Subject: Quarter-inch air-piloted valve

We supply control gear to builders of packing and filling machines. Many of these stand on wet floors, and their builders want no electricity near them. We need a pneumatically piloted 5/2 valve for double-acting cylinders. A short air signal on one of its two pilot ports throws it over. It must then stay there after the signal has gone, even with the mains air off, in any attitude and on a frame that shakes at up to 5 g.

Mains and signals lie between 3 and 8 bar. The air is filtered, usually dry, and still carries a little dust. Expect 0 to 50 °C and splashing water. We need at least 1,200 Nl/min at 6 bar with 1 bar lost, and up to two switchings a second, each done within 20 ms. After a long weekend's standing the valve must still move at the first 3 bar signal. Both positions must seal, and the supply must not blow through to exhaust during changeover.

Supply, outlets and exhausts are G 1/4 and the pilots G 1/8, to ISO 228-1. Our frames take M4 bolts. The valves stand side by side, so 30 mm is the most we can allow in width, with 150 mm in length and 60 mm in height, without fittings. Keep it under 500 g. Fitters must be able to renew the worn parts with hand tools, and must not be able to put the valve back together wrongly.

We expect to sell 3,000 a year, made in batches of a few hundred. It is a mid-priced product: it has to last, but it is no showpiece.

Our shop has lathes, machining centres, honing, presses, sheet metal work and welding. Local firms do casting, extrusion, plastics and rubber moulding, plating and anodising for us, and we buy standard parts from the usual dealers.

---

**Loads and openings**

The brief gives 3 to 8 bar. I design for 2.5 to 10 bar, so that a badly set regulator does no harm, and for a 15 bar proof test.

For 1,200 Nl/min at 6 bar with 1 bar lost, I take a critical pressure ratio of 0.3. That asks for a conductance of about 4.7 dm³/(s·bar), or some 24 mm² of effective opening. Air that turns corners uses perhaps 0.6 of an opening, so I need 40 mm². I set the floor at 44 mm², the area of a 7.5 mm bore, for every main passage.

**A spool that carries its own seals**

A lapped metal spool needs no rubber, but it always leaks a little through its running gap, and dust jams it. The brief asks for sealed positions on dusty air, so I want soft seals. They could sit still in the body, but then spacers must hold them apart, and each spacer needs sealing outside too. Seals on the spool leave one plain bore, so I put them there.

The bore is 16 mm. Five ring-shaped galleries surround it in the order exhaust, outlet, supply, outlet, exhaust, with a 5 mm land of plain bore between neighbours. Each of the four lands has one seal that can close it. All seals run on one diameter, so mains pressure gives no push along the spool.

The spool can also be its own piston. Its end has 201 mm², which gives 60 N at 3 bar and 201 N at 10 bar. I estimate that two O-rings press on the bore with 18 N each and two seated land seals with 24 N each, 84 N in all. At a breakaway friction of 0.3 that is 25 N, rising to about 30 N at 10 bar. Separate, larger pilot pistons would add pieces and length for force I don't need.

The same friction holds the position. Running friction is about 13 N and the spool weighs 0.7 N, so it should take some 19 g to shake it along.

**Holding a seal down when it leaves its land**

In each position two seals stand free in the outlet galleries, where air under pressure can get beneath them. An O-ring there sits in a shallow groove and can be lifted out. I use a T-shaped ring instead: a base 1.3 mm wide and 2.6 mm high, in a groove 1.5 mm wide and 3.4 mm deep. The base is a stiff hoop that stays down, and only a tapered rim reaches the bore. Its lip is 0.4 mm wide and rounded, which wipes dust and gives little rubber to stick over a weekend.

Fitted, the lip measures about 16.3 mm. I estimate that 10 bar lifts it to 16.6 mm. The outlet galleries therefore open with 25° ramps 2.25 mm long, 18.1 mm across at the wide end, so the lip always meets a slope and never an edge. The other gallery edges have 0.75 mm ramps, since seals pass them only at assembly.

The two seals of an outlet stand 9.2 mm apart, and the lands they serve 9.5 mm. At mid-stroke each lip is 0.15 mm past its land, but it still touches the ramp until 0.32 mm past. So, at nominal sizes, one path shuts before the other opens.

The stroke is 8 mm. At its end the collar around the free seal stands inside the gallery, with a gap of 1.2 mm to the ramp's edge, about 65 mm². With a 6 mm stroke it would still lie under the ramp with 0.8 mm of gap, 42 mm², which is below my floor. Along the 9 mm waists there are 137 mm².

**Five ports in a narrow block**

A G 1/4 fitting needs a flat seat about 20 mm across. Five in one row, seats touching, span 80 mm between the outer ports. Mine span 48 mm, so with the same ends the valve would grow from 136 to 168 mm, over the limit; with the ends trimmed to fit, it would have little to spare. I put supply and exhausts on top at 24 mm pitch and the outlets underneath, midway between them.

The galleries are 22 mm in diameter and 5 mm wide, which leaves 2 mm to each side face of a 26 mm body. At 15 bar the hoop stress there is 1.5 × 11 / 2 = 8 MPa. Each port has 12.5 mm of full thread plus run-out and ends 16.5 mm deep, 9.5 mm from the axis. It breaks into its gallery but stops 1.5 mm short of the bore, so no seal crosses a drilled edge. The floors must be flat: a drill point is 3.5 mm long here and would come through into ramps and lands. The tightest opening is where an exhaust port meets its gallery, a slot 5 mm wide and about 10.4 mm long on average, 52 mm².

Three 4.5 mm cross holes for M4 pass between the ports with 3.2 mm of wall. The top also has two M3 threads, 4.5 mm deep.

**Ends that feed, seal and stop**

Each cap holds a G 1/8 port, a 1.2 mm throttle to slow the spool, and an O-ring in a face groove. At 15 bar the pressure inside the 22.7 mm groove pushes with 607 N, or 152 N a screw. An M3 screw tightened to 0.8 Nm clamps with about 1,300 N. Two diagonally opposite screws stand 2 mm further in than the other two. In a plain rectangle they would also take a cap put on back to front, with no thread showing for the signal fitting. As it is, the holes of a reversed cap miss by 2 mm, and a screw has only 0.2 mm of play to each side.

The spool lands at an estimated 1 to 3 m/s, so a rubber disc 3 mm thick stops it. The disc sits in a 2.7 mm counterbore, where the cap pinches its rim by 0.3 mm. Its 10 mm hole and a 4 mm notch across each face leave 119 mm² of the seated spool end open to pilot air, which gives 36 N at 3 bar. A 5 mm hole and 2 mm notches would bare only 60 mm², or 18 N, too little against a breakaway of 25 to 30 N.

**Making it at 3,000 a year**

A die-cast body would need a tool, and still the same bore, galleries and threads; pores could leak. I mill and tap it from 6061-T6 flat bar, then cut bore and galleries on the lathe, so that burrs turn outward into the ports, within reach. Honing to 16.02 mm leaves room for 15 µm of anodising, which closes the bore to within 16 mm H7 and gives a hard, damp-proof face. The caps are milled from the same alloy and anodised. The body is blue and the caps black.

The spool is turned from 303 stainless bar against a tailstock, with all seal grooves cut in one chucking. T-seals and bumpers are compression moulded in NBR. O-rings (12 × 2 and 20 × 1.5) and M3 × 20 socket screws are bought.

**Putting it together**

The T-seals are stretched over the collars, inner ones first, then the spool O-rings go on. An 8.8 mm seal passes a 15.8 mm collar, an 80% stretch, so the compound needs 200% at break. All are greased. The spool slides into the body, a bumper goes into each end and an O-ring into each cap, and the caps are screwed on crosswise.

**Check against the brief**

- Size: met, 136 × 26 × 52 mm over the screw heads, against 150 × 30 × 60 mm.
- Mass: met, a little over 400 g against 500 g.
- Ports and M4 bolts: met, with five G 1/4 and two G 1/8 threads and three 4.5 mm holes.
- 3 to 8 bar: met on strength, with 8 MPa at 15 bar against a yield of about 240 MPa. Once air covers the whole spool end, the pilot force at 3 bar is twice the estimated breakaway.
- 0 to 50 °C: met by NBR, which serves from about −30 to 100 °C.
- Splashes: to be tested. The metals are anodised or stainless, but the exhausts open upward and need silencers to keep water out, which the valve's instructions must call for.
- Flow: in doubt, and to be tested. Supply slot, ramp gap and outlet slot, about 55, 65 and 54 mm², act in series like one opening of 33 mm². That is short of my 40 mm² and gives about 1,000 Nl/min, so the galleries must be widened unless a closer sum clears them.
- 20 ms and two switchings a second: to be tested. I estimate 4 to 10 ms.
- First move after a weekend: to be tested. The seated spool end bares 119 mm² at first, or 36 N at 3 bar against an estimated breakaway of 25 to 30 N, which leaves little in hand if the seals stick harder. That leaves 82 mm² of rubber under the spool; whether it still takes the landing is to be tested.
- Staying put at 5 g: to be tested; I estimate that it takes 19 g to move the spool.
- Sealing in both positions: to be tested on every valve at 10 bar.
- No blow-through: met on nominal sizes only. The overlap is 2 × (0.32 − 0.15) = 0.34 mm. General tolerances of ±0.2 mm on the lands and ±0.1 mm on the seal spacing can take 0.3 mm of it, and seal play and moulding the rest. All these need closer limits, and it is to be tested on parts at their limits.
- Service: to be met with a 2.5 mm key and a fitting sleeve for the T-seals. The sleeve isn't in the model yet and must come with the spare seals. The spool is symmetric, the caps are alike and the bumpers fit either way up.
- No wrong assembly: met. Two diagonally opposite screws at each end stand further in, so a reversed cap can't take all four.
- Life: not shown. Two switchings a second make 7,200 an hour, so seal wear on slightly dusty air is to be tested.
- Mid-range cost: not costed; it must be before release.

Some weak spots stay open. Pushed slowly, the spool may need 37 N on the ramps, so a starved pilot has less in hand; the shortest signal that still throws it must be found by test. The port floors leave an edge only 0.4 mm thick above the outlet ramps, which needs careful deburring. The top M3 holes end 0.8 mm from the cross holes. The depth of the ports needs a closer tolerance than the general ±0.2 mm. And since the valve remembers its position, a cylinder may move when the air comes back. That could crush a hand, so the machine's supply line must have a lockable shut-off that vents it, then a soft-start valve, to let the cylinder start slowly. Instructions that say so must be packed with every valve, but aren't in the design yet, and the buyer has still to say whether the machines have both devices.

design.py (build123d, millimetres) builds the pieces and their assembly, and ends with product, the parts list, where each made piece names the folder of its shop programs. Its other words: bodies: what moves as one, the first standing still; joints: a tree, each at 0 in the pose drawn; holds_by: the pair that keeps a setting, or hand, or load; stops: copies that meet at the end of a range; order: each copy with the way it comes from, and how far; show: about six seconds of the product at work; yearly: how many are made in a year; spec: the ratings, loads, sizes and flows of such a product; tolerances: datums, sizes and fits that matter, by piece.

FILE: design.py
"""Double air-piloted 5/2 spool valve, G 1/4, DN 7.5, 2.5 to 10 bar."""
from math import radians, tan

from build123d import *


# Threads
G14, G14_PITCH, G14_CORE, G14_DEPTH = 13.16, 1.337, 11.8, 12.5  # ISO 228-1 G 1/4, main ports
G18, G18_PITCH, G18_CORE, G18_DEPTH = 9.73, 0.907, 8.8, 8.5  # ISO 228-1 G 1/8, pilot ports
M3, M3_PITCH, M3_CORE, M3_MOUTH = 3, 0.5, 2.5, 3.4
TAP_LEAD, RUNOUT = 1.5, 3  # pitches that a bottoming tap and its drill go past the full thread

# Body
BODY_L, BODY_W, BODY_H = 104, 26, 52
AXIS_Z = BODY_H / 2
CORNER_R, EDGE = 0.6, 0.3  # broken edges of body and caps
PORT_PITCH, PORT_MOUTH = 24, 13.6
STEP = PORT_PITCH / 2  # the outlets lie midway between the top ports
PORT_X = {5: -2 * STEP, 4: -STEP, 1: 0, 2: STEP, 3: 2 * STEP}
TOP_PORTS = [(PORT_X[n], 0) for n in (5, 1, 3)]  # exhaust, supply, exhaust
BOTTOM_PORTS = [(PORT_X[n], 0) for n in (4, 2)]  # outlets
MOUNT_D, MOUNT_MOUTH = 4.5, 5.2  # ISO 273 clearance for M4
MOUNT_ABOVE, MOUNT_BELOW = 17, 17.5
MOUNT_HOLES = [(-STEP, MOUNT_ABOVE), (STEP, MOUNT_ABOVE), (0, -MOUNT_BELOW)]
MANIFOLD_AT = 10
MANIFOLD_HOLES = [(-MANIFOLD_AT, -MANIFOLD_AT), (MANIFOLD_AT, MANIFOLD_AT)]
MANIFOLD_THREAD = 4.5  # M3; the hole ends 0.8 clear of the mounting hole below
BORE = 16  # H7 over the anodising
GALLERY_D, GALLERY_W, GALLERY_PITCH = 22, 5, 13  # each port opens into one, and stops short of the bore
RAMP_ANGLE = 25
RAMP_SLOPE = tan(radians(RAMP_ANGLE))
RAMP_L = 2.25  # at the outlets, where the T-seals run on and off: it rises above a lip that 10 bar lifts
LEAD_IN = 0.75  # at the edges that seals pass only when the spool is fitted
GALLERIES = {n: (x / STEP * GALLERY_PITCH, RAMP_L if n in (2, 4) else LEAD_IN) for n, x in PORT_X.items()}
SEAT_D, SEAT_DEPTH = 19, 2.7  # the cap clamps the bumper's rim on this shoulder
SCREW_THREAD = 8.5

# Pilot cap and its screws
CAP_T, CAP_W, CAP_H = 13, BODY_W, 41
SCREW_SPAN_H, SCREW_SPAN_W = 32, 16.5
SCREW_SHIFT = 2  # two diagonally opposite screws stand further in, so that a reversed cap can't take all four
SCREW_HOLES = [(i * (SCREW_SPAN_H / 2 - (SCREW_SHIFT if i != j else 0)), j * SCREW_SPAN_W / 2)
               for i, j in ((1, 1), (-1, 1), (-1, -1), (1, -1))]
SCREW_CLEAR = 3.4  # ISO 273
SCREW_L, HEAD_D, HEAD_H, SOCKET_AF, SOCKET_DEPTH = 20, 5.5, 3, 2.5, 1.65  # ISO 4762 M3x20
PILOT_MOUTH = 11.5
PILOT_PASSAGE = 1.2  # throttles the pilot air in and out, to slow the spool
CAP_RING_BORE, CAP_RING_CORD = 20, 1.5
FACE_GROOVE_D = CAP_RING_BORE + 2 * CAP_RING_CORD - 0.3  # grips the ring while the cap is fitted
FACE_GROOVE_W, FACE_GROOVE_DEPTH = 2.2, 1.15  # 23% squeeze

# Bumper
BUMPER_D, BUMPER_HOLE, BUMPER_T = SEAT_D, 10, 3
NOTCH_W, NOTCH_DEPTH = 4, 0.8  # with the hole, bares 119 mm2 of the seated spool end to pilot air

# Spool
STROKE = 8
SPOOL_L = BODY_L - 2 * BUMPER_T - STROKE
SPOOL_D, WAIST_D, WAIST_R = BORE - 0.2, 9, 0.5
COLLAR_L, PISTON_L = 3.5, 8
# At mid-stroke both lips of a pair touch their ramps, so one path shuts before the other opens
SEAL_SPAN = GALLERY_W + 2 * RAMP_L - 0.3
SEALS = [i * GALLERY_PITCH + j * SEAL_SPAN / 2 for i in (-1, 1) for j in (-1, 1)]  # one for each land
PISTONS = [side * (SPOOL_L - PISTON_L) / 2 for side in (-1, 1)]
COLLARS = [(z, COLLAR_L) for z in SEALS] + [(z, PISTON_L) for z in PISTONS]
SEAL_GROOVE_D, SEAL_GROOVE_W = 9, 1.5  # deep and narrow: its walls back the seal and keep it in
RING_GROOVE_D, RING_GROOVE_W = 12.35, 2.6
GROOVE_R, GROOVE_EDGE = 0.2, 0.15  # root and mouth
GROOVES = [(z, SEAL_GROOVE_D, SEAL_GROOVE_W) for z in SEALS] + [(z, RING_GROOVE_D, RING_GROOVE_W) for z in PISTONS]
SPOOL_RING_BORE, SPOOL_RING_CORD = 12, 2  # 9% squeeze, as for sliding air seals; greased

# Tapered T-seal
SEAL_BORE, SEAL_D = SEAL_GROOVE_D - 0.2, BORE + 0.15  # free sizes; on the spool the lip is 0.3 over the bore
BASE_D, BASE_W = 14, SEAL_GROOVE_W - 0.2  # a stiff hoop, which holds the seal down off its land
RIM_W, LIP_W, LIP_R = 1, 0.4, 0.2


def tapped_hole(major, pitch, core, thread, mouth):
    """What tap drill, tap and countersink take out below z = 0, for that depth of full thread."""
    r, c, m = major / 2, core / 2, mouth / 2
    tap_depth, drill_depth = thread + TAP_LEAD * pitch, thread + RUNOUT * pitch
    with BuildPart() as hole:
        with BuildSketch(Plane.XZ):
            Polygon((0, 0), (0, -drill_depth), (c, -drill_depth), (c, -tap_depth),
                    (r, -tap_depth), (r, r - m), (m, 0), align=None)
        revolve(axis=Axis.Z)
    return hole.part


def make_body():
    port = tapped_hole(G14, G14_PITCH, G14_CORE, G14_DEPTH, PORT_MOUTH)
    screw_hole = tapped_hole(M3, M3_PITCH, M3_CORE, SCREW_THREAD, M3_MOUTH)
    manifold_hole = tapped_hole(M3, M3_PITCH, M3_CORE, MANIFOLD_THREAD, M3_MOUTH)
    top, bottom = (Plane((0, 0, s * BODY_H / 2), (1, 0, 0), (0, 0, s)) for s in (1, -1))
    sides = [Plane((0, s * BODY_W / 2, 0), (-s, 0, 0), (0, s, 0)) for s in (1, -1)]
    ends = [Plane((s * BODY_L / 2, 0, 0), (0, 0, 1), (s, 0, 0)) for s in (1, -1)]
    seat, r, wall = BODY_L / 2 - SEAT_DEPTH, BORE / 2, GALLERY_W / 2
    with BuildPart() as body:
        with BuildSketch(Plane.XZ):
            RectangleRounded(BODY_L, BODY_H, CORNER_R)
        extrude(amount=BODY_W / 2, both=True)
        chamfer(body.faces().filter_by(Axis.Y).edges(), EDGE)
        # Bore with a lead-in at each mouth and a ramped gallery at each port
        with BuildSketch():
            Polygon((0, 0), (seat, 0), (seat, r + LEAD_IN * RAMP_SLOPE), (seat - LEAD_IN, r), (0, r), align=None)
            for x, ramp in GALLERIES.values():
                with Locations((x, 0)):
                    Polygon((0, r), (wall + ramp, r), (wall, r + ramp * RAMP_SLOPE),
                            (wall, GALLERY_D / 2), (0, GALLERY_D / 2), align=None)
            mirror(about=Plane.YZ)
        revolve(axis=Axis.X, mode=Mode.SUBTRACT)
        with Locations(ends):
            Hole(SEAT_D / 2, SEAT_DEPTH)
        with Locations(top), Locations(TOP_PORTS):
            add(port, mode=Mode.SUBTRACT)
        with Locations(bottom), Locations(BOTTOM_PORTS):
            add(port, mode=Mode.SUBTRACT)
        with Locations(top), Locations(MANIFOLD_HOLES):
            add(manifold_hole, mode=Mode.SUBTRACT)
        with Locations(ends), Locations(SCREW_HOLES):
            add(screw_hole, mode=Mode.SUBTRACT)
        with Locations(sides), Locations(MOUNT_HOLES):
            CounterSinkHole(MOUNT_D / 2, MOUNT_MOUTH / 2, BODY_W / 2, 90)
    return body.part


def make_pilot_cap():
    """The face that seats on the body is z = 0."""
    port = tapped_hole(G18, G18_PITCH, G18_CORE, G18_DEPTH, PILOT_MOUTH)
    with BuildPart() as cap:
        with BuildSketch():
            RectangleRounded(CAP_H, CAP_W, CORNER_R)
        extrude(amount=CAP_T)
        chamfer(cap.faces().filter_by(Axis.Z).edges(), EDGE)
        with Locations((0, 0, CAP_T)):
            add(port, mode=Mode.SUBTRACT)
            Hole(PILOT_PASSAGE / 2)
            with Locations(SCREW_HOLES):
                Hole(SCREW_CLEAR / 2)
        with BuildSketch():
            Circle(FACE_GROOVE_D / 2)
            Circle(FACE_GROOVE_D / 2 - FACE_GROOVE_W, mode=Mode.SUBTRACT)
        extrude(amount=FACE_GROOVE_DEPTH, mode=Mode.SUBTRACT)
    return cap.part


def make_spool():
    # A centre hole from turning stays in one end and is not drawn
    from_axis = (Align.MIN, Align.CENTER)
    with BuildPart() as spool:
        with BuildSketch(Plane.XZ) as half:
            Rectangle(WAIST_D / 2, SPOOL_L, align=from_axis)
            for z, length in COLLARS:
                with Locations((0, z)):
                    Rectangle(SPOOL_D / 2, length, align=from_axis)
            fillet(half.vertices().group_by(Axis.X)[1], WAIST_R)
            chamfer(half.vertices().group_by(Axis.X)[-1], EDGE)
            for z, root, width in GROOVES:
                with Locations((root / 2, z)):
                    Rectangle(SPOOL_D, width, align=from_axis, mode=Mode.SUBTRACT)
                floor, rim = half.vertices().filter_by_position(Axis.Y, z - width / 2 - GROOVE_R,
                                                                z + width / 2 + GROOVE_R).group_by(Axis.X)
                fillet(floor, GROOVE_R)
                chamfer(rim, GROOVE_EDGE)
        revolve(axis=Axis.Z)
    return spool.part


def make_t_seal():
    with BuildPart() as seal:
        with BuildSketch(Plane.XZ) as section:
            Polygon((SEAL_BORE / 2, 0), (SEAL_D / 2, 0), (SEAL_D / 2, LIP_W / 2), (BASE_D / 2, RIM_W / 2),
                    (BASE_D / 2, BASE_W / 2), (SEAL_BORE / 2, BASE_W / 2), align=None)
            mirror(about=Plane.XZ)
            fillet(section.vertices().group_by(Axis.X)[-1], LIP_R)
        revolve(axis=Axis.Z)
    return seal.part


def make_bumper():
    """Notched on both faces, so that it fits either way up."""
    with BuildPart() as bumper:
        with BuildSketch():
            Circle(BUMPER_D / 2)
        extrude(amount=BUMPER_T)
        chamfer(bumper.edges().filter_by(GeomType.CIRCLE), EDGE)
        Hole(BUMPER_HOLE / 2)
        with Locations(Location(), Location((0, 0, BUMPER_T), (0, 0, 90))):
            Box(2 * BUMPER_D, NOTCH_W, 2 * NOTCH_DEPTH, mode=Mode.SUBTRACT)
    return bumper.part


def o_ring(bore, cord):
    with BuildPart() as ring:
        Torus((bore + cord) / 2, cord / 2)
    return ring.part


def make_spool_o_ring():
    return o_ring(SPOOL_RING_BORE, SPOOL_RING_CORD)


def make_cap_o_ring():
    return o_ring(CAP_RING_BORE, CAP_RING_CORD)


def make_cap_screw():
    with BuildPart() as screw:
        with BuildSketch():
            Circle(HEAD_D / 2)
        extrude(amount=HEAD_H)
        with BuildSketch():
            Circle(M3 / 2)
        extrude(amount=-SCREW_L)
        fillet(screw.edges().sort_by(Axis.Z)[-1], EDGE)
        chamfer(screw.edges().sort_by(Axis.Z)[0], EDGE)
        with BuildSketch(Plane.XY.offset(HEAD_H)):
            RegularPolygon(SOCKET_AF / 2, 6, major_radius=False)
        extrude(amount=-SOCKET_DEPTH, mode=Mode.SUBTRACT)
    return screw.part


if __name__ == "__main__":
    body, cap, spool, t_seal, bumper = make_body(), make_pilot_cap(), make_spool(), make_t_seal(), make_bumper()
    spool_ring, cap_ring, screw = make_spool_o_ring(), make_cap_o_ring(), make_cap_screw()
    # Pilot 14 is at +x and has had the last signal: 1 feeds 4, and 2 vents through 3
    ends = [Location(Plane((s * BODY_L / 2, 0, AXIS_Z), (0, 0, 1), (s, 0, 0))) for s in (1, -1)]
    spool_place = Location((-STROKE / 2, 0, AXIS_Z), (0, 90, 0))
    assembly = Compound(children=[
        Location((0, 0, AXIS_Z)) * body,  # Body-1
        spool_place * spool,  # Spool-1
        *[spool_place * Pos(Z=z) * t_seal for z in SEALS],  # T-seal
        *[spool_place * Pos(Z=z) * spool_ring for z in PISTONS],  # Spool O-ring
        *[end * cap for end in ends],  # Pilot cap
        *[end * Pos(Z=-BUMPER_T) * bumper for end in ends],  # Bumper
        *[end * Pos(Z=FACE_GROOVE_DEPTH / 2) * cap_ring for end in ends],  # Cap O-ring
        *[end * Pos(x, y, CAP_T) * screw for end in ends for x, y in SCREW_HOLES],  # Cap screw
    ])


def mouth(n):
    """A point just inside main port n."""
    return [PORT_X[n], 0, 2 if n in (2, 4) else BODY_H - 2]


def cap_steps(n, side):
    """The bumper goes into the body and the O-ring into the cap, and the cap is screwed on."""
    out, back = [side, 0, 0], [-side, 0, 0]
    return [{"put": [f"Bumper-{n}"], "from": out, "travel": 10},
            {"group": f"cap {n}", "steps": [{"put": [f"Pilot cap-{n}"]},
                                            {"put": [f"Cap O-ring-{n}"], "from": back, "travel": 10}]},
            {"put": [f"@cap {n}"], "from": out, "travel": 20},
            {"put": [f"Cap screw-{4 * n - k}" for k in range(4)], "from": out, "travel": SCREW_L + 5}]


product = {
    "name": "Double air-piloted 5/2 spool valve, G 1/4",
    "yearly": 3000,
    "pieces": {
        "Body": {"folder": "body", "material": "aluminium 6061-T6", "finish": "#0580ad anodised aluminium"},
        "Pilot cap": {"folder": "pilot_cap", "material": "aluminium 6061-T6", "finish": "#2b292c anodised aluminium"},
        "Spool": {"folder": "spool", "material": "stainless steel 303", "finish": "stainless steel"},
        "T-seal": {"folder": "t_seal", "material": "rubber NBR", "finish": "black rubber"},  # 80 Shore A
        "Bumper": {"folder": "bumper", "material": "rubber NBR", "finish": "black rubber"},  # 90 Shore A
        "Spool O-ring": {"bought": f"ORING {SPOOL_RING_BORE}x{SPOOL_RING_CORD}", "material": "rubber NBR"},  # 70 Shore A
        "Cap O-ring": {"bought": f"ORING {CAP_RING_BORE}x{CAP_RING_CORD}", "material": "rubber NBR"},
        "Cap screw": {"bought": f"ISO4762 M3x{SCREW_L}", "material": "stainless steel 304", "finish": "stainless steel"},
    },
    "bodies": {
        "housing": ["Body-1"],
        "spool": ["Spool-1", "T-seal-1", "T-seal-2", "T-seal-3", "T-seal-4", "Spool O-ring-1", "Spool O-ring-2"],
    },
    # The spool is also free to turn; both O-rings and the two seated T-seals hold it by friction
    "joints": [{"name": "shift", "type": "slide", "on": "housing", "moves": "spool", "at": [0, 0, AXIS_Z],
                "axis": [1, 0, 0], "range": [0, STROKE], "holds_by": ["Spool O-ring-1", "Body-1"]}],
    "stops": [{"joint": "shift", "at": 0, "between": ["Spool-1", "Bumper-2"]},
              {"joint": "shift", "at": STROKE, "between": ["Spool-1", "Bumper-1"]}],
    "order": [
        {"put": ["Body-1"]},
        {"group": "spool", "steps": [
            {"put": ["Spool-1"]},
            # Each ring is greased and stretched over the collars on a fitting sleeve
            *[{"put": [ring], "from": [side, 0, 0], "travel": SPOOL_L / 2} for ring, side in (
                ("T-seal-2", -1), ("T-seal-3", 1), ("T-seal-1", -1), ("T-seal-4", 1),
                ("Spool O-ring-1", -1), ("Spool O-ring-2", 1))]]},
        {"put": ["@spool"], "from": [1, 0, 0], "travel": BODY_L + 5},
        *cap_steps(1, 1),
        *cap_steps(2, -1),
    ],
    "show": [{"move": {"shift": to}, "seconds": 1.5} for to in (STROKE, 0, STROKE, 0)],
    "tolerances": {
        "Body": {"general": "ISO 2768-mK",
                 "features": [*[{"at": [k * GALLERY_PITCH / 2, BORE / 2, 0], "size": "H7", "ra": 0.4} for k in range(-5, 6, 2)],
                              *[{"at": [s * BODY_L / 2, 0, SEAT_D], "place": 0.05} for s in (1, -1)]]},
        "Spool": {"general": "ISO 2768-fH",
                  "features": [{"at": [root / 2, 0, z], "size": "h9", "ra": 0.8} for z, root, _ in GROOVES]},
        "Pilot cap": {"general": "ISO 2768-mK",
                      "features": [{"at": [(FACE_GROOVE_D - FACE_GROOVE_W) / 2, 0, FACE_GROOVE_DEPTH], "place": 0.05}]},
    },
    "spec": {
        "size": [BODY_L + 2 * (CAP_T + HEAD_H), BODY_W, BODY_H],
        "grams": 410,
        "celsius": [-10, 60],
        "mates": [*[["Body-1", "G1/4 port", [x, y, BODY_H], [0, 0, 1]] for x, y in TOP_PORTS],
                  *[["Body-1", "G1/4 port", [x, y, 0], [0, 0, -1]] for x, y in BOTTOM_PORTS],
                  ["Pilot cap-1", "G1/8 port"], ["Pilot cap-2", "G1/8 port"]],
        "flows": [{"of": "air", "bar": 10, "in": mouth(a), "out": mouth(b), "bore": 7.5,
                   "open": {"shift": at}, "shut": {"shift": STROKE - at}}
                  for a, b, at in ((1, 4, 0), (2, 3, 0), (1, 2, STROKE), (4, 5, STROKE))],
        # The spool is its own piston, so drive and output are one joint: 2.5 bar against the seals' breakaway
        "work": [{"drive": "shift", "by": "fluid", "out": "shift", "travel": STROKE, "newtons": 30, "rated": 50}],
        "loads": [*[{"in": copy, "bar": 15} for copy in ("Body-1", "Pilot cap-1", "Pilot cap-2")],  # proof test
                  {"joint": "shift", "newtons": 200}],  # 10 bar pilot
    },
}
